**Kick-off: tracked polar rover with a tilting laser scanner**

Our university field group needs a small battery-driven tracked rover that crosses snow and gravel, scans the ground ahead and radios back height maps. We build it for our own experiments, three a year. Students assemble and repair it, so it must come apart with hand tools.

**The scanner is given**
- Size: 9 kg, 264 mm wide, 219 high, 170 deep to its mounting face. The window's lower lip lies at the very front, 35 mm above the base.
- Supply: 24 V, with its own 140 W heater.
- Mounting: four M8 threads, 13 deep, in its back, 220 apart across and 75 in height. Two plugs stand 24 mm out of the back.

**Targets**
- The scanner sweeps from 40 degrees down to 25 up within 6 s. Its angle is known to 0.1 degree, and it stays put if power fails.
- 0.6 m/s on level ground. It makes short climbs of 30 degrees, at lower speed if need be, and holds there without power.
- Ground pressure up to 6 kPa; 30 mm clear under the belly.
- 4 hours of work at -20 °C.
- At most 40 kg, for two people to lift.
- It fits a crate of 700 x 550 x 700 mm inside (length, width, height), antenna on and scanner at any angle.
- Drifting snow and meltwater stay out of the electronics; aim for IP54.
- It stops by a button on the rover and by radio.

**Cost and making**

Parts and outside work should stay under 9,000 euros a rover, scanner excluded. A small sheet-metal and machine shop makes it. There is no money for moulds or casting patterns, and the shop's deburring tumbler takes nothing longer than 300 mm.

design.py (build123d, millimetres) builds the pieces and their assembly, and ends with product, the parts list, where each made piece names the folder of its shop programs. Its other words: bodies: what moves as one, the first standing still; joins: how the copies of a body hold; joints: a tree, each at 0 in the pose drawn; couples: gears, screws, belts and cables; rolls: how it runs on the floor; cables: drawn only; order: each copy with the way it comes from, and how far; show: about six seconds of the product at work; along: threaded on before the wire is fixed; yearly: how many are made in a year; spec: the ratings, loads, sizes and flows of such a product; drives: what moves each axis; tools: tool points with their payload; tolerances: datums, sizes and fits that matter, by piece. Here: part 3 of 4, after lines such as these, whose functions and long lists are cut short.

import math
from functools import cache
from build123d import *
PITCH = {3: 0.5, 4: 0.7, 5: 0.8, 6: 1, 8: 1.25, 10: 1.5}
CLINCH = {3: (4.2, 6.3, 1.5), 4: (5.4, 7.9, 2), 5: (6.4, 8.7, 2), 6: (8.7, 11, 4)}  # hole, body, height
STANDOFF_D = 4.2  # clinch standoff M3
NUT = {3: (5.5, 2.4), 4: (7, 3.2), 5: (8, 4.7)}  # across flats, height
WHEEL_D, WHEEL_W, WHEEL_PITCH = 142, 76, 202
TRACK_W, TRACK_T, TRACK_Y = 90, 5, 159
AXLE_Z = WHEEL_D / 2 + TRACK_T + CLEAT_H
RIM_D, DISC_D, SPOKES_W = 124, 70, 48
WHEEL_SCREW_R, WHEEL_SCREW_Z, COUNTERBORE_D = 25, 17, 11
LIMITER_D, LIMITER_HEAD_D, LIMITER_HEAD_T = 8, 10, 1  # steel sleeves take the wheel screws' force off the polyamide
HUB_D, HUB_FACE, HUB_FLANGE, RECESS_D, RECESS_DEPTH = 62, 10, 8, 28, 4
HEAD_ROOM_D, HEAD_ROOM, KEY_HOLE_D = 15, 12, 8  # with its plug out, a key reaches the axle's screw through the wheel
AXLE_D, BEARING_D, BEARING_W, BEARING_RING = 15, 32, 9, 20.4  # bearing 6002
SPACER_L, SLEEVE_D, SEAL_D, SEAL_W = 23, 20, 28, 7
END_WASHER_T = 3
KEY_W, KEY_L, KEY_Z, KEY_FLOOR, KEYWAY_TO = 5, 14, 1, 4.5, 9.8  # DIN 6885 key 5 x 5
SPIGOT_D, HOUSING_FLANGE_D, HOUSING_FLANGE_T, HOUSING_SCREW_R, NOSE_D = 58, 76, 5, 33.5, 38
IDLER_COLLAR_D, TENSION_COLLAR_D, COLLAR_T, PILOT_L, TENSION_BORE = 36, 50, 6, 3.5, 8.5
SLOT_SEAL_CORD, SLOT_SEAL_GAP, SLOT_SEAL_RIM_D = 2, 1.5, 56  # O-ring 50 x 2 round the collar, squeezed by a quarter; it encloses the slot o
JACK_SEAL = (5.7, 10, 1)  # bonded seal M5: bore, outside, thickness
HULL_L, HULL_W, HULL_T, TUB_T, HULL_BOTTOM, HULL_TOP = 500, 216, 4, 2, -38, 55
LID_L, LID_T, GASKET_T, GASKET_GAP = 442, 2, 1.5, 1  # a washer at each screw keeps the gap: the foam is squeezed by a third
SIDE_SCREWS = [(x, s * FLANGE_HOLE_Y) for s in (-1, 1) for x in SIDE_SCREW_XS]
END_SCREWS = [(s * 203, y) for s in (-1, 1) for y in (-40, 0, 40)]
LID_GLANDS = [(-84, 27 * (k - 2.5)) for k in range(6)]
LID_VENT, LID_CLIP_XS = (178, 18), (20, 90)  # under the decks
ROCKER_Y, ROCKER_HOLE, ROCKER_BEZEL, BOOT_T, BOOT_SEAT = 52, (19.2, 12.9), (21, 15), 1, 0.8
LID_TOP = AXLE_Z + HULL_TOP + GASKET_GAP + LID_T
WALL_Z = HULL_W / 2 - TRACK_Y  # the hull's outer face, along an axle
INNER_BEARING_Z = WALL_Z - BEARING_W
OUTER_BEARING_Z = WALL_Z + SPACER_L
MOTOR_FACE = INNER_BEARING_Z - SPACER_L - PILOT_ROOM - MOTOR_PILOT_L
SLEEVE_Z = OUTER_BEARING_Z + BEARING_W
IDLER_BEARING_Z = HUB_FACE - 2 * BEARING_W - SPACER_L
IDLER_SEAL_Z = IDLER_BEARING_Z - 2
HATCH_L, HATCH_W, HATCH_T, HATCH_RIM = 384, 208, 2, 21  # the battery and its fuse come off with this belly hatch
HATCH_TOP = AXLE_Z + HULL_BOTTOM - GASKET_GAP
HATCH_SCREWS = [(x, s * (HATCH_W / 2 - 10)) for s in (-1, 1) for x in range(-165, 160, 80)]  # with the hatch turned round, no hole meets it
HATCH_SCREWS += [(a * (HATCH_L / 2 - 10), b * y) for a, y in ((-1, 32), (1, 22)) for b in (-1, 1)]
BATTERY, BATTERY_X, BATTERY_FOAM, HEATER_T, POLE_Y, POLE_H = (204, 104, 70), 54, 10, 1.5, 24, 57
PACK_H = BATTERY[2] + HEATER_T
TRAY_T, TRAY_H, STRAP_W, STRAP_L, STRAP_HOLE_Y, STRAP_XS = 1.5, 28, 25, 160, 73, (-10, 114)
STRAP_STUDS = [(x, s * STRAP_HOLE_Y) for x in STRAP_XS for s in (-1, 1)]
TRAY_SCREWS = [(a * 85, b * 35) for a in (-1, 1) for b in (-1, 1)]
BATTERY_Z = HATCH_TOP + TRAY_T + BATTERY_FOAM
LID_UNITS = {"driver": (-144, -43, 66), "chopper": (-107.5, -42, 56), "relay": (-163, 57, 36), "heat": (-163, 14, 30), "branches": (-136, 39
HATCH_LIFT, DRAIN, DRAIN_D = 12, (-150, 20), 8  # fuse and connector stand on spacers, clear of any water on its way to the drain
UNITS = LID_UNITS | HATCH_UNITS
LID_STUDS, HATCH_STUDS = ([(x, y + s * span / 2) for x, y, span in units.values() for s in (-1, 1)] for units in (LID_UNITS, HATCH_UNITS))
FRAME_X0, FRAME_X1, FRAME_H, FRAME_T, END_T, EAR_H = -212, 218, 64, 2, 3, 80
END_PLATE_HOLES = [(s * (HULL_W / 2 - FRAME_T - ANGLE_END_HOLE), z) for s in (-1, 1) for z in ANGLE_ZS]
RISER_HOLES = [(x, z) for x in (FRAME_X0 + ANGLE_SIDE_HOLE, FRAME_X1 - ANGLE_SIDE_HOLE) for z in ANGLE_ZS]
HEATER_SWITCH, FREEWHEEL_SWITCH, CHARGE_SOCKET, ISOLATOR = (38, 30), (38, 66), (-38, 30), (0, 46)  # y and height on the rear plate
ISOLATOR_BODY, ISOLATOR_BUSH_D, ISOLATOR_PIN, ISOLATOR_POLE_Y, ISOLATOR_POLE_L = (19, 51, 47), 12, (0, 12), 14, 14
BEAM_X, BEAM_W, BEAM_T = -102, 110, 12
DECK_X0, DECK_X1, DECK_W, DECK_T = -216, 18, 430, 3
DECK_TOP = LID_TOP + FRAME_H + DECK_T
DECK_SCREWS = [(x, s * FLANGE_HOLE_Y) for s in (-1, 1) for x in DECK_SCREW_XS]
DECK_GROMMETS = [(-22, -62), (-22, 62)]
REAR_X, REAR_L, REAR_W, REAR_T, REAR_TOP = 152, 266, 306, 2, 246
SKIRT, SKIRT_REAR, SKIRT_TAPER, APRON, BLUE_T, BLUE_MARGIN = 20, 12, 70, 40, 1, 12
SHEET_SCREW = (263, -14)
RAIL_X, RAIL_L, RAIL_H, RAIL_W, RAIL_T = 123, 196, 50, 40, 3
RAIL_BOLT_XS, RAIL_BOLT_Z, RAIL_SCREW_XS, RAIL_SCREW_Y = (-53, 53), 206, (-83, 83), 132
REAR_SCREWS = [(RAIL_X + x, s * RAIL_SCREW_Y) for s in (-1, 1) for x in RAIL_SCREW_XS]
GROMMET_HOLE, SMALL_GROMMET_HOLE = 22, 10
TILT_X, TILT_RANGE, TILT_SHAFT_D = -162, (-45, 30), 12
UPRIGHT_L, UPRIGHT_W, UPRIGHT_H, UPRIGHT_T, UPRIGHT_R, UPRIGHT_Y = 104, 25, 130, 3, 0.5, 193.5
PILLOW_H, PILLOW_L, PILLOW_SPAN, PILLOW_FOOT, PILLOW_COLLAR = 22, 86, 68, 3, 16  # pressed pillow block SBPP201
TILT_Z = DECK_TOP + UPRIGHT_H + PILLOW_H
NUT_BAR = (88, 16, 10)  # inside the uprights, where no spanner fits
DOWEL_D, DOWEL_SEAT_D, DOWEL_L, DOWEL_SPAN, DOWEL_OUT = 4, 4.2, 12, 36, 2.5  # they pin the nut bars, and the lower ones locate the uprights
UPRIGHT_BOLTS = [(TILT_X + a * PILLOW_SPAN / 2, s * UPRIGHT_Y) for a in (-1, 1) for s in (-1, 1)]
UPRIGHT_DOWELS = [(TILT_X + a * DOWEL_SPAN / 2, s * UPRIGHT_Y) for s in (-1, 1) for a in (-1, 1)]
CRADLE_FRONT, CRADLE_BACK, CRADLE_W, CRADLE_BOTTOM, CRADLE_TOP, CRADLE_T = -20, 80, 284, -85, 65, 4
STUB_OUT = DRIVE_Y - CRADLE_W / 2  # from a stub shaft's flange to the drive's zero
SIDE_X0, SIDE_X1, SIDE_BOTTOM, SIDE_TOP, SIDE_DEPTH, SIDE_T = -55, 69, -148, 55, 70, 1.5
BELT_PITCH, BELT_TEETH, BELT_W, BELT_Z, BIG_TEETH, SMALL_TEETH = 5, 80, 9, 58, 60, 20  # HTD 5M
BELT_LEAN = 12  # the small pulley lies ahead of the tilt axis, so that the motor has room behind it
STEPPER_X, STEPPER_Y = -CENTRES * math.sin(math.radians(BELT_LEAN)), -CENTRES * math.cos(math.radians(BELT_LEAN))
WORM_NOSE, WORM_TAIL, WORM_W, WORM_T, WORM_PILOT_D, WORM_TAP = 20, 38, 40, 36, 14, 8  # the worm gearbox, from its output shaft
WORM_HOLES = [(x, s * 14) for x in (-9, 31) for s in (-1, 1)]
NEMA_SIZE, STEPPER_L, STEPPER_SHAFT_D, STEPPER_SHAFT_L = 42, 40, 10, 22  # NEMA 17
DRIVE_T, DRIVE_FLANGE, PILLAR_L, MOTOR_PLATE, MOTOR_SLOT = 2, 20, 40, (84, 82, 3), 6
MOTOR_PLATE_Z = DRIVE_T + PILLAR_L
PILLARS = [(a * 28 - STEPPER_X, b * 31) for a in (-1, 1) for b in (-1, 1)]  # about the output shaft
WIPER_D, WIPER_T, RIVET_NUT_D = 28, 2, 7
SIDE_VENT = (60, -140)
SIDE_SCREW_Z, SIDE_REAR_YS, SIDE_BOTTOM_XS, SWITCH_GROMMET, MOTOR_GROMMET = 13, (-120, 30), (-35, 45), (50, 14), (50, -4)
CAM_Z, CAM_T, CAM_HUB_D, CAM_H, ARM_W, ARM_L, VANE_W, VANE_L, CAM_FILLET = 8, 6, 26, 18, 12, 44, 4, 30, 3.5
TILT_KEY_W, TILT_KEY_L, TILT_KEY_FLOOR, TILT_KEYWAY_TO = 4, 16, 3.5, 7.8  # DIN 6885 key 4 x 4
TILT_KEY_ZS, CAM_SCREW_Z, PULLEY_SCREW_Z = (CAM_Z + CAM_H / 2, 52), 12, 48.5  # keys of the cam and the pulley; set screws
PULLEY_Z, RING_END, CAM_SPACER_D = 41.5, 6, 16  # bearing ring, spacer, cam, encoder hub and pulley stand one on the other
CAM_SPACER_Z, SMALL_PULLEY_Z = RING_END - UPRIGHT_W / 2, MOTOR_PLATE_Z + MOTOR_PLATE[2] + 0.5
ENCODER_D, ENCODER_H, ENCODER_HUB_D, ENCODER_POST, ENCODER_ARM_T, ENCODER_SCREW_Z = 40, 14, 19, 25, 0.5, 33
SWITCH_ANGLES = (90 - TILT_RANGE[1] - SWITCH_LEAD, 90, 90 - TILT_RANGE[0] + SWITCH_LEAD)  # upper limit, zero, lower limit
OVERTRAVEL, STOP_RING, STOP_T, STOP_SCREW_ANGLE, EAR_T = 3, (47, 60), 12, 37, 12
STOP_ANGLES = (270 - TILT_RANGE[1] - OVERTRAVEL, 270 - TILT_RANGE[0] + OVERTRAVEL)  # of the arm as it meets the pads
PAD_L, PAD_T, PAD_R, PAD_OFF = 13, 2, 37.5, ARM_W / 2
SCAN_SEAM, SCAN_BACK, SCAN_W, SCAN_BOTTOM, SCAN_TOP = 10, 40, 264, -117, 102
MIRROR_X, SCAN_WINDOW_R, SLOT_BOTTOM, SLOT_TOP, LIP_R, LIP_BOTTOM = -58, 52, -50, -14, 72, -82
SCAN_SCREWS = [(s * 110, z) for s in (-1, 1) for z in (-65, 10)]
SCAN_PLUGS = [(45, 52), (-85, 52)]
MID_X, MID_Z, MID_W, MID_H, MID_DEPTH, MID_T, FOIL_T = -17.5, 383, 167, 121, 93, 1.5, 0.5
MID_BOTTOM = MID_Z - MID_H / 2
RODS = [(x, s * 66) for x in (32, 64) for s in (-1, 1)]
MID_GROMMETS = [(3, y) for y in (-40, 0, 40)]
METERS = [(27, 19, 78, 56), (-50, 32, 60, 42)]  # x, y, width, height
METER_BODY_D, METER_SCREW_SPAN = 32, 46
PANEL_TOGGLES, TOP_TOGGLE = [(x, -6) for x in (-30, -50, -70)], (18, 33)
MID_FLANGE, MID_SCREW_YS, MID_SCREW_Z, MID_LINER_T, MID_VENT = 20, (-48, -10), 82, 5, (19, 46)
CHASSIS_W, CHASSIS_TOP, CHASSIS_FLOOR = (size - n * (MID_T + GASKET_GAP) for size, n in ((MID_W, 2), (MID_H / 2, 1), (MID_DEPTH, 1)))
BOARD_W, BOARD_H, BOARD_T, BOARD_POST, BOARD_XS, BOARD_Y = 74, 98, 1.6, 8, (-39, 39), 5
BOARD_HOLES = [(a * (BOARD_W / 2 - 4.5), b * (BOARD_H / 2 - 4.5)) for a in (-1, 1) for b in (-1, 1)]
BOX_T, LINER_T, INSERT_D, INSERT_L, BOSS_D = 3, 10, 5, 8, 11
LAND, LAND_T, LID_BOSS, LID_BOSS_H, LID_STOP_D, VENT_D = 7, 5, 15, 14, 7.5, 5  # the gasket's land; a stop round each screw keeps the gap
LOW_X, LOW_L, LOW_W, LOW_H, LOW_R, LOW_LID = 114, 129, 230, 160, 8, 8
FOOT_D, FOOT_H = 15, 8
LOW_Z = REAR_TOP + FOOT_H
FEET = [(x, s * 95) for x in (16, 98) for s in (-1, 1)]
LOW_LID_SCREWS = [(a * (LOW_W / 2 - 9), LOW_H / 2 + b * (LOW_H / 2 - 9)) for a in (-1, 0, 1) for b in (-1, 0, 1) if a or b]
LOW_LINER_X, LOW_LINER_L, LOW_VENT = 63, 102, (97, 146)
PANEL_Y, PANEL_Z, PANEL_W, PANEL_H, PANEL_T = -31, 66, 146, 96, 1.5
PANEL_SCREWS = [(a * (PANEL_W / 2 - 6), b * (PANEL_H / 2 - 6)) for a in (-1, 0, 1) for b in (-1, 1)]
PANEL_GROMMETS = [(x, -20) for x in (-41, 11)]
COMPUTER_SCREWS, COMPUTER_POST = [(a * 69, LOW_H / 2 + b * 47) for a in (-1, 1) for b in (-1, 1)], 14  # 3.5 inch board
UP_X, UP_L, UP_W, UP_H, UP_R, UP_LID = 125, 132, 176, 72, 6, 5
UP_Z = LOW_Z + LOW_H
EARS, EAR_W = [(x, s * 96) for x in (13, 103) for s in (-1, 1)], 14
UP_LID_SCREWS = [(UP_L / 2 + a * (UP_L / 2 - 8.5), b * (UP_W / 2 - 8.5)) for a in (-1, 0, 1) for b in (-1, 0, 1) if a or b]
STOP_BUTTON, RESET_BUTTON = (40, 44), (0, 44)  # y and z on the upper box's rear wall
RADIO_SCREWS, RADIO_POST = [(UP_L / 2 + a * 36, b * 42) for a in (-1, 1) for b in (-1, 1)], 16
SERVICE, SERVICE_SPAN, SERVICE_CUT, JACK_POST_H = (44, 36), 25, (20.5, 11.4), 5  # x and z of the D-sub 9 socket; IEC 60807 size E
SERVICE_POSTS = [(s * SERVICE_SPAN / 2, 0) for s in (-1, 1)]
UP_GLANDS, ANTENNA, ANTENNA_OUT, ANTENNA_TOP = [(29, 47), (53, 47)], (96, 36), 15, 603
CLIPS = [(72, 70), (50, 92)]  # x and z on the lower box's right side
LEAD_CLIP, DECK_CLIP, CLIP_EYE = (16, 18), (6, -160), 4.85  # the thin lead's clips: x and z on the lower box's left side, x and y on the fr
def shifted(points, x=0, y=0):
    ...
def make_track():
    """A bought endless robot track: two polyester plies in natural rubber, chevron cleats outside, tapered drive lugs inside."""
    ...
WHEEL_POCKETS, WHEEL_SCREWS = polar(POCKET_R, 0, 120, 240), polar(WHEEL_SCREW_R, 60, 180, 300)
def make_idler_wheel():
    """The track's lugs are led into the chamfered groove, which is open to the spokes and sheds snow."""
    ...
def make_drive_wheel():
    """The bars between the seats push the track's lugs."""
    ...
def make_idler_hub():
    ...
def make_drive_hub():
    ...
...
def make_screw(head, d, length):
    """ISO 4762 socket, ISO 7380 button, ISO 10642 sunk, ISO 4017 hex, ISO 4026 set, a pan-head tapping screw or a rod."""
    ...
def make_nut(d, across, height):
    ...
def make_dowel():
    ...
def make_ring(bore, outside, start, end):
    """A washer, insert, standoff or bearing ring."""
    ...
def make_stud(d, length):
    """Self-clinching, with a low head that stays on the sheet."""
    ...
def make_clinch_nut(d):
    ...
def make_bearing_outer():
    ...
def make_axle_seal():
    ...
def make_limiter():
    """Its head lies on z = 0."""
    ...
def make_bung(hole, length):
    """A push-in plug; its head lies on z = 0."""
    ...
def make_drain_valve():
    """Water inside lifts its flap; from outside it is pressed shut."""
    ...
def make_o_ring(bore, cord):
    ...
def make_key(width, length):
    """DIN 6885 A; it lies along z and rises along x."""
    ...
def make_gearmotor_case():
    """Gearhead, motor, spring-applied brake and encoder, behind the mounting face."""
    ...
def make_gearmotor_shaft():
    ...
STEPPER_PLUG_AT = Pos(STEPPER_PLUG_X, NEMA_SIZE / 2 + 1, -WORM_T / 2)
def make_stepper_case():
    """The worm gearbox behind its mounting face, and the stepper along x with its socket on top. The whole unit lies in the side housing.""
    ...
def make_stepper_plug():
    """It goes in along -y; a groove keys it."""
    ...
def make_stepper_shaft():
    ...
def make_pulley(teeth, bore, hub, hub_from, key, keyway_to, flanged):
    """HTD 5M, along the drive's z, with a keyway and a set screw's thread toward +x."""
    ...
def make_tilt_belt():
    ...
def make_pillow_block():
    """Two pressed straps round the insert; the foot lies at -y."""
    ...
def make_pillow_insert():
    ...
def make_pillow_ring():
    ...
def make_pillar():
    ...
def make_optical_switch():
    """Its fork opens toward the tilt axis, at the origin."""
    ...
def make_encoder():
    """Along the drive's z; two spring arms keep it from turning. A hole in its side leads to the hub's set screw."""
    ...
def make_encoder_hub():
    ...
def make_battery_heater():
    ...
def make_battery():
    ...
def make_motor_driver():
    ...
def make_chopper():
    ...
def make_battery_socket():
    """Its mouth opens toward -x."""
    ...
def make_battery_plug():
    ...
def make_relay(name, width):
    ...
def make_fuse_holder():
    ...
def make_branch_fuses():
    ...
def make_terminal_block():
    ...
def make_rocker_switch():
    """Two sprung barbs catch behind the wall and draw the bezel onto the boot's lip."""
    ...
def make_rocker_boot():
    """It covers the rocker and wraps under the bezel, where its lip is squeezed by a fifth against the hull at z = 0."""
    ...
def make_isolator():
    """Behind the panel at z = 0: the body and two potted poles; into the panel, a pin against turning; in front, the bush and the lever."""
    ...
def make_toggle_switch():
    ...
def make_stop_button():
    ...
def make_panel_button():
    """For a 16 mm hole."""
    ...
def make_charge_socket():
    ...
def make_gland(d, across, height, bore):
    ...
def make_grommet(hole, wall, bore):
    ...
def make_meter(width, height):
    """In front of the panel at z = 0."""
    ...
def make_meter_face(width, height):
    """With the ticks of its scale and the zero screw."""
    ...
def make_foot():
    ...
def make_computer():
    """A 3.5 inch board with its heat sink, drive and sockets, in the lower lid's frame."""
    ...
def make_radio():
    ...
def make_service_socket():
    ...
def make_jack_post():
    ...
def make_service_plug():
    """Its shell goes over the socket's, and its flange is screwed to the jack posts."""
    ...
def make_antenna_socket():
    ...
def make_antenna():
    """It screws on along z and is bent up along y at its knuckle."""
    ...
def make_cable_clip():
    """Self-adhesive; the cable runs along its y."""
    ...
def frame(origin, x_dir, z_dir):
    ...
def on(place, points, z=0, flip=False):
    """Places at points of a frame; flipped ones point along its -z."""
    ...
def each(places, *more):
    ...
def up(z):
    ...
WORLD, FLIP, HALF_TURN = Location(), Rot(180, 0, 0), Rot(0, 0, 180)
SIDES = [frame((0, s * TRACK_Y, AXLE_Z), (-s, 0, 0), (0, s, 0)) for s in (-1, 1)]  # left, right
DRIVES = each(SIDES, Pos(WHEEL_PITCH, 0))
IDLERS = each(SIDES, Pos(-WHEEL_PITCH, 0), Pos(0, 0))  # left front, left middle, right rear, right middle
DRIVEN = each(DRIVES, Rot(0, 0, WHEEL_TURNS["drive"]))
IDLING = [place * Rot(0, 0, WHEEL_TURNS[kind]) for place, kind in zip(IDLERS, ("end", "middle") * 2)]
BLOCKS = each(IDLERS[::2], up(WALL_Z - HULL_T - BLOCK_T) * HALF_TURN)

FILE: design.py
BEARINGS = each(DRIVES, up(INNER_BEARING_Z), up(OUTER_BEARING_Z)) + each(IDLERS, up(IDLER_BEARING_Z), up(HUB_FACE - BEARING_W))
JACKS = [place for slider in BLOCKS for place in on(slider * Plane.YZ.location, JACK_HOLES, HULL_L / 2 - WHEEL_PITCH)]
BOOT_AT = up(AXLE_Z) * ROCKER_PLANE.location
ROCKER_AT = BOOT_AT * up(BOOT_SEAT)
HATCH_AT = up(HATCH_TOP - HATCH_T)
LID_UNDER = LID_TOP - LID_T
UNIT_AT = {name: Pos(x, y, LID_UNDER) * FLIP if name in LID_UNITS else Pos(x, y, HATCH_TOP + HATCH_LIFT) for name, (x, y, _) in UNITS.items()}
BATTERY_AT = Pos(BATTERY_X, 0, BATTERY_Z)
RISERS = [frame((0, s * HULL_W / 2, LID_TOP), (1, 0, 0), (0, 0, 1)) for s in (-1, 1)]
FRONT_PLATE_AT, REAR_PLATE_AT = (frame((x, 0, LID_TOP), (0, 1, 0), (1, 0, 0)) for x in (FRAME_X0 - END_T, FRAME_X1))
TILT_AT = Pos(TILT_X, 0, TILT_Z)
STUBS = [frame((TILT_X, s * CRADLE_W / 2, TILT_Z), (-s, 0, 0), (0, s, 0)) for s in (-1, 1)]
PILLOWS = each(STUBS, up(UPRIGHT_Y - CRADLE_W / 2))
DRIVE_AT = STUBS[0] * up(STUB_OUT)
STEPPER_AT = DRIVE_AT * Pos(STEPPER_X, STEPPER_Y)
SMALL_PULLEY_AT = STEPPER_AT * Rot(0, 0, 180 - BELT_LEAN)
CAM_AT = DRIVE_AT * up(CAM_Z) * HALF_TURN
SCAN_BACK_AT = TILT_AT * Plane.YZ.location
MID_AT = frame((MID_X, 0, MID_Z), (0, 1, 0), (1, 0, 0))
MID_BACK_AT = MID_AT * up(MID_DEPTH) * Rot(0, 180, 0)
FLANGES = [MID_AT * frame((s * CHASSIS_W / 2, 0, MID_SCREW_Z), (0, 0, -s), (s, 0, 0)) for s in (-1, 1)]  # the outer faces of the middle back's side flanges
HOOD_SCREWS = each(FLANGES, *(Pos(0, y) for y in MID_SCREW_YS))
BOARDS = on(MID_BACK_AT, [(x, BOARD_Y) for x in BOARD_XS], BOARD_POST)  # power board, tilt board
TOGGLES = each(on(MID_AT, PANEL_TOGGLES, -FOIL_T, True), Rot(0, 0, 90)) + [Pos(MID_X + TOP_TOGGLE[1], TOP_TOGGLE[0], MID_Z + MID_H / 2 + FOIL_T)]
LOW_AT, UP_AT = Pos(LOW_X, 0, LOW_Z), Pos(UP_X, 0, UP_Z)
LOW_LID_AT = frame((LOW_X + LOW_L + GASKET_GAP, 0, LOW_Z), (0, -1, 0), (-1, 0, 0))
UP_LID_AT = UP_AT * up(UP_H + GASKET_GAP)
PANEL_AT = frame((LOW_X - GASKET_GAP, PANEL_Y, LOW_Z + PANEL_Z), (0, -1, 0), (-1, 0, 0))
SERVICE_AT = frame((UP_X + SERVICE[0], -UP_W / 2, UP_Z + SERVICE[1]), (1, 0, 0), (0, -1, 0))
ANTENNA_AT, *UP_GLANDS_AT = (frame((UP_X + x, UP_W / 2, UP_Z + z), (-1, 0, 0), (0, 1, 0)) for x, z in (ANTENNA, *UP_GLANDS))
STOP_AT, RESET_AT = (frame((UP_X + UP_L, y, UP_Z + z), (0, 1, 0), (1, 0, 0)) for y, z in (STOP_BUTTON, RESET_BUTTON))
CLIPS_AT = [frame((LOW_X + x, LOW_W / 2, LOW_Z + z), (-1, 0, 0), (0, 1, 0)) for x, z in CLIPS]
CLIPS_AT += [TILT_AT * frame((CRADLE_BACK - CRADLE_T, y, CRADLE_BOTTOM + 12), (0, -1, 0), (-1, 0, 0)) for y, _ in SCAN_PLUGS]
CLIPS_AT += [frame((LOW_X + LEAD_CLIP[0], -LOW_W / 2, LOW_Z + LEAD_CLIP[1]), (1, 0, 0), (0, -1, 0)), Pos(*DECK_CLIP, DECK_TOP) * Rot(0, 0, 90)]
CLIPS_AT += [Pos(x, y, LID_TOP) * Rot(0, 0, 90) for y, _ in (CHARGE_SOCKET, ISOLATOR, HEATER_SWITCH) for x in LID_CLIP_XS]


def facing(point, way):
    return Plane(point, z_dir=way).location


def radial(place, r, z, angle=0):
    """A place r from a frame's z axis, pointing outward."""
    return place * Rot(0, 0, angle) * Pos(r, 0, z) * Rot(0, 90, 0)


VENTS = [DRIVE_AT * Pos(*SIDE_VENT, SIDE_DEPTH), MID_AT * facing((MID_W / 2 + FOIL_T, *MID_VENT), (1, 0, 0)), LOW_AT * facing((LOW_VENT[0], LOW_W / 2, LOW_VENT[1]), (0, 1, 0)), Pos(*LID_VENT, LID_TOP)]

if __name__ == "__main__":
    track, drive_wheel, idler_wheel, drive_hub, idler_hub = make_track(), make_drive_wheel(), make_idler_wheel(), make_drive_hub(), make_idler_hub()
    housing, drive_axle, idler_axle, tension_block = make_bearing_housing(), make_drive_axle(), make_idler_axle(), make_tension_block()
    inner_spacer, outer_spacer, seal_sleeve, seal = make_inner_spacer(), make_outer_spacer(), make_seal_sleeve(), make_axle_seal()
    bearing_inner, bearing_outer, hub_key = make_ring(AXLE_D, BEARING_RING, 0, BEARING_W), make_bearing_outer(), make_key(KEY_W, KEY_L)
    gearmotor_case, gearmotor_shaft, hull_side, strap = make_gearmotor_case(), make_gearmotor_shaft(), make_hull_side(), make_battery_strap()
    pad, side_foam, end_foam = make_battery_pad(), make_battery_side_foam(), make_battery_end_foam()
    corner_angle, deck_rail, scanner_spacer, scanner_plug = make_corner_angle(), make_deck_rail(), make_scanner_spacer(), make_scanner_plug()

    pillow_block, pillow_insert, pillow_ring, pillar, optical_switch = make_pillow_block(), make_pillow_insert(), make_pillow_ring(), make_pillar(), make_optical_switch()
    middle_liner, floor_liner, side_liner, upper_liner = make_middle_liner(), make_lower_floor_liner(), make_lower_side_liner(), make_upper_liner()
    toggle, foot, cable_clip = make_toggle_switch(), make_foot(), make_cable_clip()
    clinch = {d: make_clinch_nut(d) for d in CLINCH}
    nut = {d: make_nut(d, *NUT[d]) for d in NUT}
    washer, axle_washer, insert = make_ring(5.3, 10, 0, 1), make_ring(10.5, 20, 0, 2), make_ring(4, INSERT_D, -INSERT_L, 0)
    tension_axle, end_washer, nut_bar, stop_pad, tilt_key = make_tension_axle(), make_end_washer(), make_nut_bar(), make_stop_pad(), make_key(TILT_KEY_W, TILT_KEY_L)
    board_post, unit_stud, tray_stud, strap_stud = make_ring(3, STANDOFF_D, 0, BOARD_POST), make_stud(3, 8), make_stud(3, 6), make_stud(4, 8)
    hull_gland, box_gland = make_gland(16, 19, 25, 10), make_gland(12, 15, 22, 7)
    deck_grommet, box_grommet, small_grommet = make_grommet(GROMMET_HOLE, DECK_T, 18), make_grommet(GROMMET_HOLE, MID_T, 18), make_grommet(SMALL_GROMMET_HOLE, DRIVE_T, 7)
    limiter, wheel_plug, vent, tension_washer, dowel = make_limiter(), make_bung(KEY_HOLE_D, 2.5), make_bung(VENT_D, 4), make_tension_washer(), make_dowel()
    rivet_nut, encoder_post, side_seal, jack_post = make_ring(5, RIVET_NUT_D + 0.08, -12, 0), make_ring(3, STANDOFF_D, 0, ENCODER_POST), make_hood_side_seal(), make_jack_post()
    panel_button, panel_nut, hatch_stud, unit_spacer = make_panel_button(), make_nut(16, 19, 3), make_stud(3, 20), make_ring(3.2, 8, 0, HATCH_LIFT)
    slot_seal, jack_seal = make_o_ring(TENSION_COLLAR_D, SLOT_SEAL_CORD), make_ring(*JACK_SEAL[:2], 0, JACK_SEAL[2])
    assembly = Compound(children=[
        up(AXLE_Z) * make_hull_tub(),  # Hull tub-1
        *[place * hull_side for place in each(SIDES, up(WALL_Z))],  # Hull side
        *[place * clinch[5] for place in on(WORLD, SIDE_SCREWS, AXLE_Z + HULL_TOP - HULL_T, True) + on(WORLD, END_SCREWS, AXLE_Z + HULL_TOP - TUB_T, True)],  # Lid nut
        *[place * clinch[5] for place in on(WORLD, HATCH_SCREWS, AXLE_Z + HULL_BOTTOM + TUB_T)],  # Hatch nut
        *[place * washer for place in on(WORLD, SIDE_SCREWS + END_SCREWS, AXLE_Z + HULL_TOP) + on(WORLD, HATCH_SCREWS, HATCH_TOP)],  # Gasket washer
        up(AXLE_Z + HULL_TOP + (GASKET_GAP - GASKET_T) / 2) * make_lid_gasket(),  # Lid gasket-1
        up(LID_UNDER) * make_hull_lid(),  # Hull lid-1
        *[place * make_screw("button", 5, 8) for place in on(WORLD, END_SCREWS, LID_TOP)],  # Lid screw
        *[place * hull_gland for place in on(WORLD, LID_GLANDS, LID_TOP)],  # Hull gland
        *[place * make_nut(16, 22, 4) for place in on(WORLD, LID_GLANDS, LID_TOP - LID_T, True)],  # Hull gland nut
        ROCKER_AT * make_rocker_switch(),  # Main switch-1
        BOOT_AT * make_rocker_boot(),  # Switch boot-1
        *[frame((0, s * TRACK_Y, AXLE_Z), (1, 0, 0), (0, -1, 0)) * track for s in (-1, 1)],  # Track
        *[place * drive_wheel for place in DRIVEN],  # Drive wheel
        *[place * idler_wheel for place in IDLING],  # Idler wheel
        *[place * drive_hub for place in DRIVEN],  # Drive hub
        *[place * idler_hub for place in IDLING],  # Idler hub
        *[place * limiter for wheel in DRIVEN + IDLING for place in on(wheel, WHEEL_SCREWS, WHEEL_SCREW_Z)],  # Wheel sleeve
        *[place * make_screw("socket", 5, 16) for wheel in DRIVEN + IDLING for place in on(wheel, WHEEL_SCREWS, WHEEL_SCREW_Z + LIMITER_HEAD_T)],  # Wheel screw
        *[place * wheel_plug for place in each(DRIVEN + IDLING, up(SPOKES_W / 2))],  # Wheel plug
        *[place * housing for place in DRIVES],  # Bearing housing
        *[place * make_screw("socket", 4, 10) for drive in DRIVES for place in on(drive, HOUSING_SCREWS, WALL_Z + HOUSING_FLANGE_T)],  # Housing screw
        *[place * gearmotor_case for place in each(DRIVES, up(MOTOR_FACE))],  # Gearmotor
        *[place * gearmotor_shaft for place in each(DRIVEN, up(MOTOR_FACE))],  # Gearmotor shaft
        *[place * make_screw("socket", 4, 45) for drive in DRIVES for place in on(drive, MOTOR_SCREWS, WALL_Z + HOUSING_FLANGE_T)],  # Gearmotor screw
        *[place * drive_axle for place in DRIVEN],  # Drive axle
        *[place * hub_key for place in each(DRIVEN, Pos(KEY_FLOOR, 0, KEY_Z))],  # Hub key
        *[place * seal for place in each(DRIVES, up(SEAL_Z)) + each(IDLERS, up(IDLER_SEAL_Z) * FLIP)],  # Axle seal
        *[place * seal_sleeve for place in each(DRIVES, up(SLEEVE_Z))],  # Seal sleeve
        *[place * idler_axle for place in IDLERS[1::2]],  # Idler axle
        *[place * tension_axle for place in IDLERS[::2]],  # Tension axle
        *[place * slot_seal for place in each(IDLERS[::2], up(WALL_Z + SLOT_SEAL_GAP / 2))],  # Slot seal
        *[place * bearing_inner for place in BEARINGS],  # Bearing inner
        *[place * bearing_outer for place in BEARINGS],  # Bearing outer
        *[place * inner_spacer for place in each(BEARINGS[::2], up(BEARING_W))],  # Inner spacer
        *[place * outer_spacer for place in each(BEARINGS[::2], up(BEARING_W)) + each(DRIVES, up(INNER_BEARING_Z - SPACER_L))],  # Outer spacer
        *[place * end_washer for place in each(DRIVES + IDLERS[1::2], up(HUB_FACE))],  # End washer
        *[place * tension_washer for place in each(IDLERS[::2], up(HUB_FACE))],  # Tension washer
        *[place * make_screw("socket", 6, 16) for place in each(DRIVES + IDLERS[1::2], up(HUB_FACE + END_WASHER_T))],  # End screw
        *[place * tension_block for place in BLOCKS],  # Tension block
        *[place * make_screw("socket", 8, 80) for place in each(IDLERS[::2], up(HUB_FACE + END_WASHER_T))],  # Tension screw
        *[place * make_screw("socket", 5, 35) for place in each(JACKS, up(JACK_SEAL[2]))],  # Jack screw
        *[place * jack_seal for place in JACKS],  # Jack seal
        *[place * axle_washer for place in each(IDLERS[1::2], up(WALL_Z - HULL_T) * FLIP)],  # Axle washer
        *[place * make_screw("hex", 10, 20) for place in each(IDLERS[1::2], up(WALL_Z - HULL_T - 2) * FLIP)],  # Axle bolt
        HATCH_AT * make_hatch(),  # Hatch-1
        up(HATCH_TOP) * make_hatch_gasket(),  # Hatch gasket-1
        *[place * make_screw("button", 5, 8) for place in on(HATCH_AT, HATCH_SCREWS, 0, True)],  # Hatch screw
        *[place * unit_stud for place in on(WORLD, LID_STUDS, LID_TOP, True)],  # Unit stud
        *[place * hatch_stud for place in on(HATCH_AT, HATCH_STUDS)],  # Hatch stud
        *[place * unit_spacer for place in on(WORLD, HATCH_STUDS, HATCH_TOP)],  # Unit spacer
        HATCH_AT * Pos(*DRAIN) * FLIP * make_drain_valve(),  # Drain valve-1
        *[place * tray_stud for place in on(HATCH_AT, shifted(TRAY_SCREWS, BATTERY_X))],  # Tray stud
        *[place * strap_stud for place in on(HATCH_AT, STRAP_STUDS)],  # Strap stud
        Pos(BATTERY_X, 0, HATCH_TOP) * make_battery_tray(),  # Battery tray-1
        *[place * nut[3] for place in on(WORLD, LID_STUDS, LID_UNDER - 2, True) + on(WORLD, HATCH_STUDS, HATCH_TOP + HATCH_LIFT + 2) + on(Pos(BATTERY_X, 0), TRAY_SCREWS, HATCH_TOP + TRAY_T)],  # Unit nut
        *[place * nut[4] for place in on(WORLD, STRAP_STUDS, HATCH_TOP + TRAY_T)],  # Strap nut
        BATTERY_AT * make_battery(),  # Battery-1
        BATTERY_AT * up(BATTERY[2]) * make_battery_heater(),  # Battery heater-1
        *[BATTERY_AT * up(z) * pad for z in (-BATTERY_FOAM, PACK_H)],  # Battery pad
        *[BATTERY_AT * frame((0, s * BATTERY[1] / 2, PACK_H / 2), (-s, 0, 0), (0, s, 0)) * side_foam for s in (-1, 1)],  # Battery side foam
        *[BATTERY_AT * frame((s * BATTERY[0] / 2, 0, PACK_H / 2), (0, s, 0), (s, 0, 0)) * end_foam for s in (-1, 1)],  # Battery end foam
        *[Pos(x, 0, HATCH_TOP) * strap for x in STRAP_XS],  # Battery strap
        UNIT_AT["driver"] * make_motor_driver(),  # Motor driver-1
        UNIT_AT["relay"] * make_relay("relay", 28),  # Motor relay-1
        UNIT_AT["heat"] * make_relay("heat", 22),  # Heater relay-1
        UNIT_AT["fuse"] * make_fuse_holder(),  # Main fuse-1
        UNIT_AT["terminals"] * make_terminal_block(),  # Terminal block-1
        UNIT_AT["branches"] * make_branch_fuses(),  # Branch fuses-1
        UNIT_AT["chopper"] * make_chopper(),  # Brake chopper-1
        UNIT_AT["socket"] * make_battery_socket(),  # Battery socket-1
        UNIT_AT["socket"] * make_battery_plug(),  # Battery plug-1
        RISERS[0] * make_left_riser(),  # Left riser-1
        RISERS[1] * make_right_riser(),  # Right riser-1
        *[place * make_screw("button", 5, 12) for place in on(WORLD, SIDE_SCREWS, LID_TOP + FRAME_T)],  # Riser screw
        *[place * clinch[5] for place in on(WORLD, DECK_SCREWS, LID_TOP + FRAME_H - FRAME_T, True)],  # Deck nut
        *[facing((x, s * (HULL_W / 2 - FRAME_T), RAIL_BOLT_Z), (0, -s, 0)) * clinch[6] for s in (-1, 1) for x, _ in RAIL_BOLTS],  # Rail nut
        *[frame((x, s * (HULL_W / 2 - FRAME_T), LID_TOP + FRAME_H / 2), (a, 0, 0), (0, 0, -a * s)) * corner_angle for s in (-1, 1) for x, a in ((FRAME_X0, 1), (FRAME_X1, -1))],  # Corner angle
        *[facing((x, s * HULL_W / 2, LID_TOP + z), (0, s, 0)) * make_screw("button", 5, 8) for s in (-1, 1) for x, z in RISER_HOLES],  # Corner screw
        FRONT_PLATE_AT * make_front_plate(),  # Front plate-1
        REAR_PLATE_AT * make_rear_plate(),  # Rear plate-1
        *[place * make_screw("button", 5, 10) for place in on(FRONT_PLATE_AT, END_PLATE_HOLES, 0, True) + on(REAR_PLATE_AT, END_PLATE_HOLES, END_T)],  # End plate screw
        REAR_PLATE_AT * Pos(*HEATER_SWITCH, END_T) * panel_button,  # Heater switch-1
        REAR_PLATE_AT * Pos(*FREEWHEEL_SWITCH, END_T) * panel_button,  # Freewheel switch-1
        *[place * panel_nut for place in (REAR_PLATE_AT * Pos(*HEATER_SWITCH) * FLIP, RESET_AT * up(-BOX_T) * FLIP, REAR_PLATE_AT * Pos(*FREEWHEEL_SWITCH) * FLIP)],  # Button nut
        REAR_PLATE_AT * Pos(*CHARGE_SOCKET, END_T) * make_charge_socket(),  # Charge socket-1
        REAR_PLATE_AT * Pos(*CHARGE_SOCKET) * FLIP * panel_nut,  # Charge socket nut-1
        REAR_PLATE_AT * Pos(*ISOLATOR) * make_isolator(),  # Isolator-1
        REAR_PLATE_AT * Pos(*ISOLATOR, END_T) * make_nut(ISOLATOR_BUSH_D, 16, 3),  # Isolator nut-1
        Pos(BEAM_X, 0, DECK_TOP - DECK_T - BEAM_T) * make_deck_beam(),  # Deck beam-1
        up(DECK_TOP - DECK_T) * make_front_deck(),  # Front deck-1
        *[place * make_screw("button", 5, 8) for place in on(WORLD, DECK_SCREWS, DECK_TOP)],  # Deck screw
        *[place * deck_grommet for place in on(WORLD, DECK_GROMMETS, DECK_TOP - DECK_T)],  # Deck grommet
        Pos(TILT_X, -UPRIGHT_Y, DECK_TOP + UPRIGHT_H / 2) * make_left_upright(),  # Left upright-1
        Pos(TILT_X, UPRIGHT_Y, DECK_TOP + UPRIGHT_H / 2) * make_right_upright(),  # Right upright-1
        *[place * make_screw("button", 8, 16) for place in on(WORLD, UPRIGHT_BOLTS[:2], DECK_TOP - DECK_T, True)],  # Upright screw
        *[place * make_screw("button", 8, 30) for place in on(WORLD, UPRIGHT_BOLTS[2:], DECK_TOP - DECK_T - BEAM_T, True)],  # Beam screw
        *[Pos(TILT_X, s * UPRIGHT_Y, DECK_TOP + z) * nut_bar for z in (UPRIGHT_T, UPRIGHT_H - UPRIGHT_T - NUT_BAR[2]) for s in (-1, 1)],  # Nut bar
        *[place * dowel for z in (-DOWEL_OUT, UPRIGHT_H - DOWEL_L - 0.2) for place in on(WORLD, UPRIGHT_DOWELS, DECK_TOP + z)],  # Upright dowel
        *[place * pillow_block for place in PILLOWS],  # Pillow block
        *[place * pillow_insert for place in PILLOWS],  # Pillow insert
        *[place * pillow_ring for place in PILLOWS],  # Pillow ring
        *[radial(place, TILT_SHAFT_D / 2 + 4, 4 - PILLOW_COLLAR, 90) * make_screw("set", 4, 4) for place in PILLOWS],  # Pillow set screw
        *[place * make_screw("button", 8, 16) for place in on(WORLD, UPRIGHT_BOLTS, TILT_Z - PILLOW_H + PILLOW_FOOT)],  # Pillow screw
        TILT_AT * make_cradle(),  # Cradle-1
        STUBS[0] * HALF_TURN * make_left_stub_shaft(),  # Left stub shaft-1
        STUBS[1] * make_right_stub_shaft(),  # Right stub shaft-1
        *[place * make_screw("sunk", 4, 10) for stub in STUBS for place in on(stub, STUB_SCREWS, -CRADLE_T, True)],  # Stub screw
        TILT_AT * make_scanner_housing(),  # Scanner housing-1
        TILT_AT * make_scanner_window(),  # Scanner window-1
        TILT_AT * make_scanner_back(),  # Scanner back-1
        TILT_AT * make_scanner_works(),  # Scanner works-1
        TILT_AT * Pos(MIRROR_X, 0) * make_scanner_mirror(),  # Scanner mirror-1
        TILT_AT * Plane.XZ.location * Pos(*CARTRIDGE, 112) * make_scanner_cartridge(),  # Scanner cartridge-1
        *[TILT_AT * Pos(SCAN_BACK, y, z) * scanner_plug for y, z in SCAN_PLUGS],  # Scanner plug
        *[place * scanner_spacer for place in on(SCAN_BACK_AT, SCAN_SCREWS, SCAN_BACK)],  # Scanner spacer
        *[place * make_screw("button", 8, 50) for place in on(SCAN_BACK_AT, SCAN_SCREWS, CRADLE_BACK)],  # Scanner screw
        DRIVE_AT * make_drive_plate(),  # Drive plate-1
        DRIVE_AT * up(DRIVE_T) * make_shaft_wiper(),  # Shaft wiper-1
        DRIVE_AT * Pos(*SWITCH_GROMMET) * small_grommet,  # Switch grommet-1
        DRIVE_AT * Pos(*MOTOR_GROMMET) * small_grommet,  # Motor grommet-1
        DRIVE_AT * up(DRIVE_T) * make_stop_block(),  # Stop block-1
        *[DRIVE_AT * Rot(0, 0, angle) * frame((PAD_R, s * PAD_OFF, DRIVE_T + STOP_T / 2), (1, 0, 0), (0, s, 0)) * stop_pad for s, angle in zip((-1, 1), STOP_ANGLES)],  # Stop pad
        *[place * make_screw("socket", 5, 25) for place in on(DRIVE_AT, STOP_SCREWS, DRIVE_T + STOP_T)],  # Stop screw
        *[place * clinch[3] for place in on(DRIVE_AT, SWITCH_SCREWS, 0, True)],  # Switch nut
        *[DRIVE_AT * facing((SIDE_X1 - SIDE_T - DRIVE_T, y, SIDE_SCREW_Z), (-1, 0, 0)) * clinch[4] for y in SIDE_REAR_YS],  # Cover nut
        *[DRIVE_AT * facing((x, SIDE_BOTTOM + SIDE_T + DRIVE_T, SIDE_SCREW_Z), (0, 1, 0)) * clinch[4] for x in SIDE_BOTTOM_XS],  # Cover nut
        *[place * pillar for place in on(STEPPER_AT, PILLARS, DRIVE_T)],  # Motor pillar
        *[place * rivet_nut for place in on(DRIVE_AT, DRIVE_SCREWS)],  # Pillar nut
        STEPPER_AT * up(MOTOR_PLATE_Z) * make_motor_plate(),  # Motor plate-1
        *[place * washer for place in on(STEPPER_AT, PILLARS, MOTOR_PLATE_Z + MOTOR_PLATE[2])],  # Pillar washer
        *[place * make_screw("socket", 5, 12) for place in on(STEPPER_AT, PILLARS, MOTOR_PLATE_Z + MOTOR_PLATE[2] + 1)],  # Pillar screw
        STEPPER_AT * up(MOTOR_PLATE_Z) * make_stepper_case(),  # Tilt stepper-1
        SMALL_PULLEY_AT * up(MOTOR_PLATE_Z) * make_stepper_shaft(),  # Tilt stepper shaft-1
        STEPPER_AT * up(MOTOR_PLATE_Z) * STEPPER_PLUG_AT * make_stepper_plug(),  # Stepper plug-1
        *[place * make_screw("button", 4, 10) for place in on(STEPPER_AT, WORM_HOLES, MOTOR_PLATE_Z + MOTOR_PLATE[2])],  # Stepper screw
        SMALL_PULLEY_AT * make_pulley(SMALL_TEETH, STEPPER_SHAFT_D, 24, SMALL_PULLEY_Z, 3, 6.4, True),  # Small pulley-1
        DRIVE_AT * HALF_TURN * make_pulley(BIG_TEETH, TILT_SHAFT_D, 28, PULLEY_Z, TILT_KEY_W, TILT_KEYWAY_TO, False),  # Large pulley-1
        *[DRIVE_AT * HALF_TURN * Pos(TILT_KEY_FLOOR, 0, z) * tilt_key for z in TILT_KEY_ZS],  # Tilt key
        *[radial(place, r + 6, PULLEY_SCREW_Z) * make_screw("set", 4, 6) for place, r in ((SMALL_PULLEY_AT, 6.2), (DRIVE_AT * HALF_TURN, TILT_KEY_FLOOR + TILT_KEY_W))],  # Hub set screw
        radial(CAM_AT, TILT_KEY_FLOOR + TILT_KEY_W + 6, CAM_SCREW_Z) * make_screw("set", 4, 6),  # Hub set screw-3
        DRIVE_AT * up(BELT_Z) * Rot(0, 0, -90 - BELT_LEAN) * make_tilt_belt(),  # Tilt belt-1
        DRIVE_AT * up(CAM_SPACER_Z) * make_cam_spacer(),  # Cam spacer-1
        CAM_AT * make_tilt_cam(),  # Tilt cam-1
        *[place * encoder_post for place in on(DRIVE_AT, ENCODER_SCREWS)],  # Encoder post
        DRIVE_AT * make_encoder(),  # Tilt encoder-1
        DRIVE_AT * make_encoder_hub(),  # Tilt encoder hub-1
        radial(DRIVE_AT, TILT_SHAFT_D / 2 + 3, ENCODER_SCREW_Z, 180) * make_screw("set", 3, 3),  # Encoder set screw-1
        *[place * make_screw("button", 3, 6) for place in on(DRIVE_AT, ENCODER_SCREWS, ENCODER_POST + ENCODER_ARM_T)],  # Encoder screw
        DRIVE_AT * up(DRIVE_T) * make_cover_seal(),  # Cover seal-1
        *[DRIVE_AT * up(DRIVE_T) * Rot(0, 0, angle) * optical_switch for angle in SWITCH_ANGLES],  # Optical switch
        *[place * make_screw("button", 3, 8) for place in on(DRIVE_AT, SWITCH_SCREWS, DRIVE_T + 3)],  # Switch screw
        DRIVE_AT * Pos(*SIDE_MIDDLE, SIDE_DEPTH) * Rot(0, 180, 0) * make_side_housing(),  # Side housing-1
        *[DRIVE_AT * facing((SIDE_X1, y, SIDE_SCREW_Z), (1, 0, 0)) * make_screw("button", 4, 8) for y in SIDE_REAR_YS],  # Cover screw
        *[DRIVE_AT * facing((x, SIDE_BOTTOM, SIDE_SCREW_Z), (0, -1, 0)) * make_screw("button", 4, 8) for x in SIDE_BOTTOM_XS],  # Cover screw
        *[frame((RAIL_X, s * HULL_W / 2, REAR_TOP - REAR_T), (-s, 0, 0), (0, 0, -1)) * deck_rail for s in (-1, 1)],  # Deck rail
        *[facing((x, s * (HULL_W / 2 + RAIL_T), RAIL_BOLT_Z), (0, s, 0)) * make_screw("hex", 6, 10) for s in (-1, 1) for x, _ in RAIL_BOLTS],  # Rail bolt
        *[place * clinch[4] for place in on(WORLD, REAR_SCREWS, REAR_TOP - REAR_T - RAIL_T, True)],  # Rear deck nut
        Pos(REAR_X, 0, REAR_TOP) * FLIP * make_rear_deck(),  # Rear deck-1
        Pos(REAR_X, 0, REAR_TOP) * make_blue_sheet(),  # Blue sheet-1
        Pos(*SHEET_SCREW, REAR_TOP + BLUE_T) * make_screw("socket", 4, 8),  # Sheet screw-1
        Pos(*SHEET_SCREW, REAR_TOP - REAR_T) * FLIP * nut[4],  # Sheet nut-1
        *[place * make_screw("button", 4, 8) for place in on(WORLD, REAR_SCREWS, REAR_TOP)],  # Rear deck screw
        *[place * make_screw("rod", 5, 95) for place in on(WORLD, RODS, MID_BOTTOM + 9)],  # Box rod
        *[place * nut[5] for z, flip in ((REAR_TOP - REAR_T, True), (REAR_TOP, False), (MID_BOTTOM, True), (MID_BOTTOM + MID_T, False)) for place in on(WORLD, RODS, z, flip)],  # Rod nut
        MID_AT * make_middle_box(),  # Middle box-1
        MID_AT * make_foil_wrap(),  # Foil wrap-1
        MID_BACK_AT * make_middle_back(),  # Middle back-1
        MID_BACK_AT * up(-FOIL_T) * make_foil_back(),  # Foil back-1
        *[MID_AT * frame((s * (MID_W / 2 - MID_T), 0, MID_VENT[1]), (0, 0, s), (-s, 0, 0)) * middle_liner for s in (-1, 1)],  # Middle liner
        *[place * clinch[3] for place in each(HOOD_SCREWS, up(-MID_T) * FLIP)],  # Back nut
        *[place * make_screw("button", 3, 6) for place in each(HOOD_SCREWS, up(GASKET_GAP + MID_T + FOIL_T))],  # Back screw
        *[place * washer for place in HOOD_SCREWS],  # Hood washer
        *[place * side_seal for place in FLANGES],  # Hood side seal

        MID_AT * frame((0, CHASSIS_TOP, MID_SCREW_Z), (1, 0, 0), (0, 1, 0)) * make_hood_top_seal(),  # Hood top seal-1
        frame((MID_X + MID_DEPTH, 0, MID_BOTTOM + MID_T), (0, 1, 0), (0, 0, 1)) * make_hood_floor_seal(),  # Hood floor seal-1
        *[place * box_grommet for place in on(WORLD, MID_GROMMETS, MID_BOTTOM) + on(PANEL_AT, PANEL_GROMMETS)],  # Box grommet
        MID_AT * Pos(*METERS[0][:2], -FOIL_T) * make_meter(*METERS[0][2:]),  # Voltmeter-1
        MID_AT * Pos(*METERS[0][:2], -FOIL_T) * make_meter_face(*METERS[0][2:]),  # Voltmeter face-1
        MID_AT * Pos(*METERS[1][:2], -FOIL_T) * make_meter(*METERS[1][2:]),  # Ammeter-1
        MID_AT * Pos(*METERS[1][:2], -FOIL_T) * make_meter_face(*METERS[1][2:]),  # Ammeter face-1
        *[place * make_screw("button", 3, 6) for place in on(MID_AT, METER_SCREWS, MID_T)],  # Meter screw
        *[place * toggle for place in TOGGLES],  # Toggle switch
        *[place * make_nut(6, 8, 1.6) for place in TOGGLES],  # Toggle nut
        *[place * board_post for board in BOARDS for place in on(board, BOARD_HOLES, -BOARD_POST)],  # Board post
        BOARDS[0] * make_power_board(),  # Power board-1
        BOARDS[1] * make_tilt_board(),  # Tilt board-1
        *[place * make_screw("button", 3, 6) for board in BOARDS for place in on(board, BOARD_HOLES, BOARD_T)],  # Board screw
        LOW_AT * make_lower_box(),  # Lower box-1
        LOW_LID_AT * make_lower_lid(),  # Lower lid-1
        LOW_LID_AT * make_lower_gasket(),  # Lower gasket-1
        *[place * insert for place in on(LOW_AT, FEET, 0, True) + on(LOW_AT, ROOF_SCREWS, LOW_H) + on(LOW_LID_AT, LOW_LID_SCREWS, GASKET_GAP, True) + on(UP_AT, UP_LID_SCREWS, UP_H)],  # Box insert
        *[place * foot for place in on(LOW_AT, FEET, -FOOT_H)],  # Box foot
        *[place * make_screw("button", 4, 6) for place in on(LOW_AT, FEET, -FOOT_H - REAR_T, True)],  # Foot screw
        *[place * make_screw("socket", 4, 12) for place in on(LOW_LID_AT, LOW_LID_SCREWS, -4, True)],  # Lower lid screw
        *[LOW_AT * Pos(LOW_LINER_X, 0, z) * floor_liner for z in (BOX_T, LOW_H - BOX_T - LINER_T)],  # Lower floor liner
        *[LOW_AT * frame((LOW_LINER_X, s * (LOW_W / 2 - BOX_T), LOW_H / 2), (s, 0, 0), (0, -s, 0)) * side_liner for s in (-1, 1)],  # Lower side liner
        LOW_LID_AT * up(BOX_T - LOW_LID) * make_lower_lid_liner(),  # Lower lid liner-1
        LOW_LID_AT * up(COMPUTER_POST) * make_computer(),  # Computer-1
        PANEL_AT * make_connector_panel(),  # Connector panel-1
        PANEL_AT * up(-GASKET_T) * make_panel_gasket(),  # Panel gasket-1
        *[place * make_screw("tapping", 2.9, 9.5) for place in on(LOW_LID_AT, COMPUTER_SCREWS, COMPUTER_POST + 1.6) + on(PANEL_AT, PANEL_SCREWS, PANEL_T)],  # Tapping screw
        UP_AT * make_upper_box(),  # Upper box-1
        UP_LID_AT * make_upper_lid(),  # Upper lid-1
        UP_LID_AT * up(-GASKET_T) * make_upper_gasket(),  # Upper gasket-1
        *[place * make_screw("button", 4, 10) for place in on(UP_AT, EARS, BOX_T) + on(UP_LID_AT, UP_LID_SCREWS, 2.5)],  # Upper box screw
        *[UP_AT * up(z) * upper_liner for z in (BOX_T, UP_H + GASKET_GAP + UP_LID - BOX_T - LINER_T)],  # Upper liner
        UP_AT * up(RADIO_POST) * make_radio(),  # Radio-1
        *[place * make_screw("tapping", 2.9, 9.5) for place in on(UP_AT, RADIO_SCREWS, RADIO_POST + 1.6)],  # Tapping screw
        SERVICE_AT * make_service_socket(),  # Service socket-1
        *[place * jack_post for place in on(SERVICE_AT, SERVICE_POSTS, 1)],  # Jack post
        *[place * Rot(0, 0, 30) * nut[3] for place in on(SERVICE_AT, SERVICE_POSTS, -BOX_T, True)],  # Jack nut
        SERVICE_AT * make_service_plug(),  # Service plug-1
        *[place * make_screw("button", 3, 6) for place in on(SERVICE_AT, SERVICE_POSTS, JACK_POST_H + 3.5)],  # Plug screw
        STOP_AT * make_stop_button(),  # Stop button-1
        STOP_AT * up(-BOX_T) * FLIP * make_nut(22, 26, 4),  # Stop button nut-1
        RESET_AT * panel_button,  # Reset button-1
        *[place * vent for place in VENTS],  # Vent plug
        *[place * box_gland for place in UP_GLANDS_AT],  # Box gland
        *[place * make_nut(12, 17, 4) for place in each(UP_GLANDS_AT, up(-BOX_T) * FLIP)],  # Box gland nut
        ANTENNA_AT * make_antenna_socket(),  # Antenna socket-1
        ANTENNA_AT * make_nut(6.35, 8, 2),  # Antenna nut-1
        ANTENNA_AT * make_antenna(),  # Antenna-1
        *[place * cable_clip for place in CLIPS_AT],  # Cable clip
    ])


# ---------------------------------------------------------------- the product

SHEET, BAR, STAINLESS = "aluminium 5052-H32", "aluminium 6061-T6", "stainless steel 303"
BRIGHT, BLACK, GREY, WHITE, FOAM, ORANGE = "aluminium", "#232527 paint", "#8f979b paint", "#e6e5df paint", "#3a3d40 plastic", "#d9741a plastic"
MADE = {
    (SHEET, BLACK): ["Hull tub", "Hull side", "Hull lid", "Hatch"],
    (SHEET, BRIGHT): ["Battery tray", "Battery strap", "Left riser", "Right riser", "Front plate", "Rear plate", "Front deck", "Rear deck", "Cradle", "Motor plate", "Connector panel"],
    (SHEET, GREY): ["Drive plate", "Side housing", "Middle box", "Middle back"],
    (BAR, "black anodised aluminium"): ["Drive hub", "Idler hub", "Bearing housing"],
    (BAR, BRIGHT): ["Inner spacer", "Outer spacer", "Tension block", "Corner angle", "Deck rail", "Deck beam", "Left upright", "Right upright", "Nut bar", "Scanner spacer", "Cam spacer", "Tilt cam", "Stop block"],
    (STAINLESS, "stainless steel"): ["Drive axle", "Idler axle", "Tension axle", "Seal sleeve", "Left stub shaft", "Right stub shaft"],
    ("stainless steel 304", "stainless steel"): ["End washer", "Tension washer"],
    ("rubber EPDM", "black rubber"): ["Shaft wiper", "Stop pad"],
    ("PA6", "black plastic"): ["Drive wheel", "Idler wheel"],
    ("PA12", WHITE): ["Lower box", "Lower lid", "Upper box", "Upper lid"],
    ("ABS", "#3f86b8 plastic"): ["Blue sheet"],
    ("PET", ORANGE): ["Foil wrap", "Foil back"],
    ("foam", FOAM): ["Lid gasket", "Hatch gasket", "Battery pad", "Battery side foam", "Battery end foam", "Middle liner", "Lower floor liner", "Lower side liner", "Lower lid liner", "Upper liner",
                     "Cover seal", "Hood side seal", "Hood top seal", "Hood floor seal", "Panel gasket"],
    ("foam", "#8a7a5c plastic"): ["Lower gasket", "Upper gasket"],
    ("FR4", "green plastic"): ["Power board", "Tilt board"],
}
STANDARD = {
    "ISO7380 M3x6": ["Back screw", "Meter screw", "Board screw", "Encoder screw", "Plug screw"], "ISO7380 M3x8": ["Switch screw"],
    "ISO7380 M4x6": ["Foot screw"], "ISO7380 M4x8": ["Cover screw", "Rear deck screw"], "ISO7380 M4x10": ["Upper box screw", "Stepper screw"],
    "ISO7380 M5x8": ["Corner screw", "Deck screw", "Lid screw", "Hatch screw"], "ISO7380 M5x10": ["End plate screw"], "ISO7380 M5x12": ["Riser screw"],
    "ISO7380 M8x16": ["Pillow screw", "Upright screw"], "ISO7380 M8x30": ["Beam screw"], "ISO7380 M8x50": ["Scanner screw"],
    "ISO4762 M4x10": ["Housing screw"], "ISO4762 M4x12": ["Lower lid screw"], "ISO4762 M4x45": ["Gearmotor screw"],
    "ISO4762 M5x12": ["Pillar screw"], "ISO4762 M5x16": ["Wheel screw"], "ISO4762 M5x25": ["Stop screw"], "ISO4762 M5x35": ["Jack screw"], "ISO4762 M6x16": ["End screw"], "ISO4762 M8x80": ["Tension screw"],
    "ISO4017 M6x10": ["Rail bolt"], "ISO4017 M10x20": ["Axle bolt"], "ISO10642 M4x10": ["Stub screw"],
    "ISO4026 M3x3": ["Encoder set screw"], "ISO4026 M4x4": ["Pillow set screw"], "ISO4026 M4x6": ["Hub set screw"], "TAPPING 2.9x9.5": ["Tapping screw"], "ROD M5x95": ["Box rod"],
    "ISO4032 M3": ["Unit nut", "Jack nut"], "ISO4032 M4": ["Strap nut", "Sheet nut"], "ISO4032 M5": ["Rod nut"], "ISO7089 M5": ["Gasket washer", "Pillar washer", "Hood washer"], "ISO7089 M10": ["Axle washer"],
    "CLINCH M3": ["Back nut", "Switch nut"], "CLINCH M4": ["Cover nut", "Rear deck nut"], "CLINCH M5": ["Lid nut", "Hatch nut", "Deck nut"], "CLINCH M6": ["Rail nut"],
    "INSERT M4x8": ["Box insert"], "STANDOFF M3x8": ["Board post"], "STANDOFF M3x25": ["Encoder post"], "ISO2338 4x12": ["Upright dowel"],
    "BEARING 6002": ["Bearing inner", "Bearing outer"],  # 2RS, clearance C3, with grease for -40 C
    "GLAND M12": ["Box gland"], "GLAND M16": ["Hull gland"],
}
A2 = {"material": "stainless steel 304", "finish": "stainless steel"}


def thread(d, start, end, male=False, pitch=None):
    return {"male": male, "d": d, "pitch": pitch or PITCH[d], "from": list(start), "to": list(end)}


def threads(d, points, z0, z1, male=False, pitch=None):
    return [thread(d, (x, y, z0), (x, y, z1), male, pitch) for x, y in points]


def unit(name, material, finish, grams, *tapped_holes):
    return {"bought": name, "material": material, "finish": finish, "grams": grams, "threads": [t for some in tapped_holes for t in some]}


MIDDLE = [(0, 0)]
SCANNER = "outdoor laser line scanner 24 V 25 W, 180 degrees, RS-422, 9 kg, with its mirror motor, 140 W heater, thermostat and thermal fuse"
GEARMOTOR = "planetary gear motor 24 V 100 W 50:1 with spring-applied brake 0.2 N m 24 V 5 W and 500-count encoder"
STEPPER = "NEMA 17 stepper motor 0.4 N m 1.4 A with self-locking worm gearbox 50:1 for 5 N m, greased for -40 C"
ROCKER = "snap-in rocker switch 28 V 10 A with sealing boot, IP67"
ENCODER = "hollow-shaft absolute encoder 5 V, 14 bit SSI, for a 12 mm shaft"
CONNECTOR = "keyed and latching battery connector, 2 poles 50 A and 2 poles 5 A"
PILLOW = "pressed steel pillow block bearing SBPP201"
METER_THREADS = threads(3, [(s * METER_SCREW_SPAN / 2, 0) for s in (-1, 1)], 0, -6)
BOUGHT = {
    "Main switch": unit(ROCKER, "PA6", "black plastic", 5),
    "Switch boot": unit(ROCKER, "silicone", "black rubber", 1),
    "Slot seal": {"bought": "ORING 50x2", "material": "rubber EPDM", "finish": "black rubber"},
    "Jack seal": unit("self-centring bonded seal washer M5, 5.7 x 10 x 1, with EPDM lip", "stainless steel 304", "stainless steel", 0.4),
    "Drain valve": unit("push-in one-way drain valve for an 8 hole", "rubber EPDM", "black rubber", 0.2),
    "Unit spacer": unit("round spacer 3.2 x 8 x 12", "PA6", "white plastic", 0.6),
    "Sheet screw": {"bought": "ISO4762 M4x8", **A2, "finish": "blackened steel"},
    "Track": unit("endless rubber robot track 90 x 1270 with two polyester plies, chevron cleats and 22 tapered drive lugs", "rubber NR", "black rubber", 850),
    "Wheel sleeve": unit("headed compression limiter for M5, 8 x 7", "stainless steel 303", "blackened steel", 2),
    "Wheel plug": unit("blanking plug for an 8 hole", "rubber EPDM", "black rubber", 0.3),
    "Vent plug": unit("push-in membrane vent for a 5 hole, IP67", "rubber EPDM", "#4a4d50 plastic", 0.2),
    "Pillar nut": unit("knurled flush-head blind rivet nut M5 for a 7 hole", "stainless steel 304", "stainless steel", 1.8, threads(5, MIDDLE, 0, -12)),
    "Tilt encoder": unit(ENCODER, "PC", "black plastic", 28),
    "Tilt encoder hub": unit(ENCODER, "aluminium", BRIGHT, 7, [thread(3, (-ENCODER_HUB_D / 2, 0, ENCODER_SCREW_Z), (-TILT_SHAFT_D / 2, 0, ENCODER_SCREW_Z))]),
    "Scanner housing": unit(SCANNER, "aluminium", "#c2c1b0 paint", 3700),
    "Scanner window": unit(SCANNER, "PC", "#0e1012 plastic", 100),
    "Scanner back": unit(SCANNER, "aluminium", "#45484a paint", 1850, [thread(8, (SCAN_BACK, y, z), (SCAN_BACK - 13, y, z)) for y, z in SCAN_SCREWS]),
    "Scanner works": unit(SCANNER, "FR4", "green plastic", 2900),
    "Scanner mirror": unit(SCANNER, "aluminium", "chrome", 150),
    "Scanner cartridge": unit(SCANNER, "PA6", "black plastic", 30),
    "Scanner plug": unit(SCANNER, "aluminium", "#77808c paint", 135),
    "Gearmotor": unit(GEARMOTOR, "steel", "zinc steel", 1600, threads(4, MOTOR_SCREWS, 0, -9)),
    "Gearmotor shaft": unit(GEARMOTOR, "steel", "steel", 35),
    "Tilt stepper": unit(STEPPER, "steel", "#2e3033 paint", 560, threads(4, WORM_HOLES, 0, -WORM_TAP)),
    "Tilt stepper shaft": unit(STEPPER, "steel", "steel", 30),
    "Stepper plug": unit("keyed crimp plug JST PHR-6, 2 A", "PA6", "white plastic", 0.5),
    "Pillow block": unit(PILLOW, "steel", "brass", 85),
    "Pillow insert": unit(PILLOW, "bearing steel 100Cr6", "#5c5e60 paint", 45),
    "Pillow ring": unit(PILLOW, "bearing steel 100Cr6", "steel", 30, [thread(4, (0, 10, 4 - PILLOW_COLLAR), (0, 6, 4 - PILLOW_COLLAR))]),
    "Small pulley": unit("timing pulley HTD 5M, 20 teeth, bore 10 keyed", "aluminium", BRIGHT, 30, [thread(4, (12, 0, PULLEY_SCREW_Z), (6.4, 0, PULLEY_SCREW_Z))]),
    "Large pulley": unit("timing pulley HTD 5M, 60 teeth, bore 12 keyed", "aluminium", BRIGHT, 165, [thread(4, (14, 0, PULLEY_SCREW_Z), (TILT_KEYWAY_TO, 0, PULLEY_SCREW_Z))]),
    "Tilt belt": unit("timing belt HTD 400-5M-9", "rubber CR", "black rubber", 15),
    "Tilt key": unit("parallel key DIN 6885 A 4x4x16", "steel C45", "steel", 2),
    "Hub key": unit("parallel key DIN 6885 A 5x5x14", "steel C45", "steel", 3),
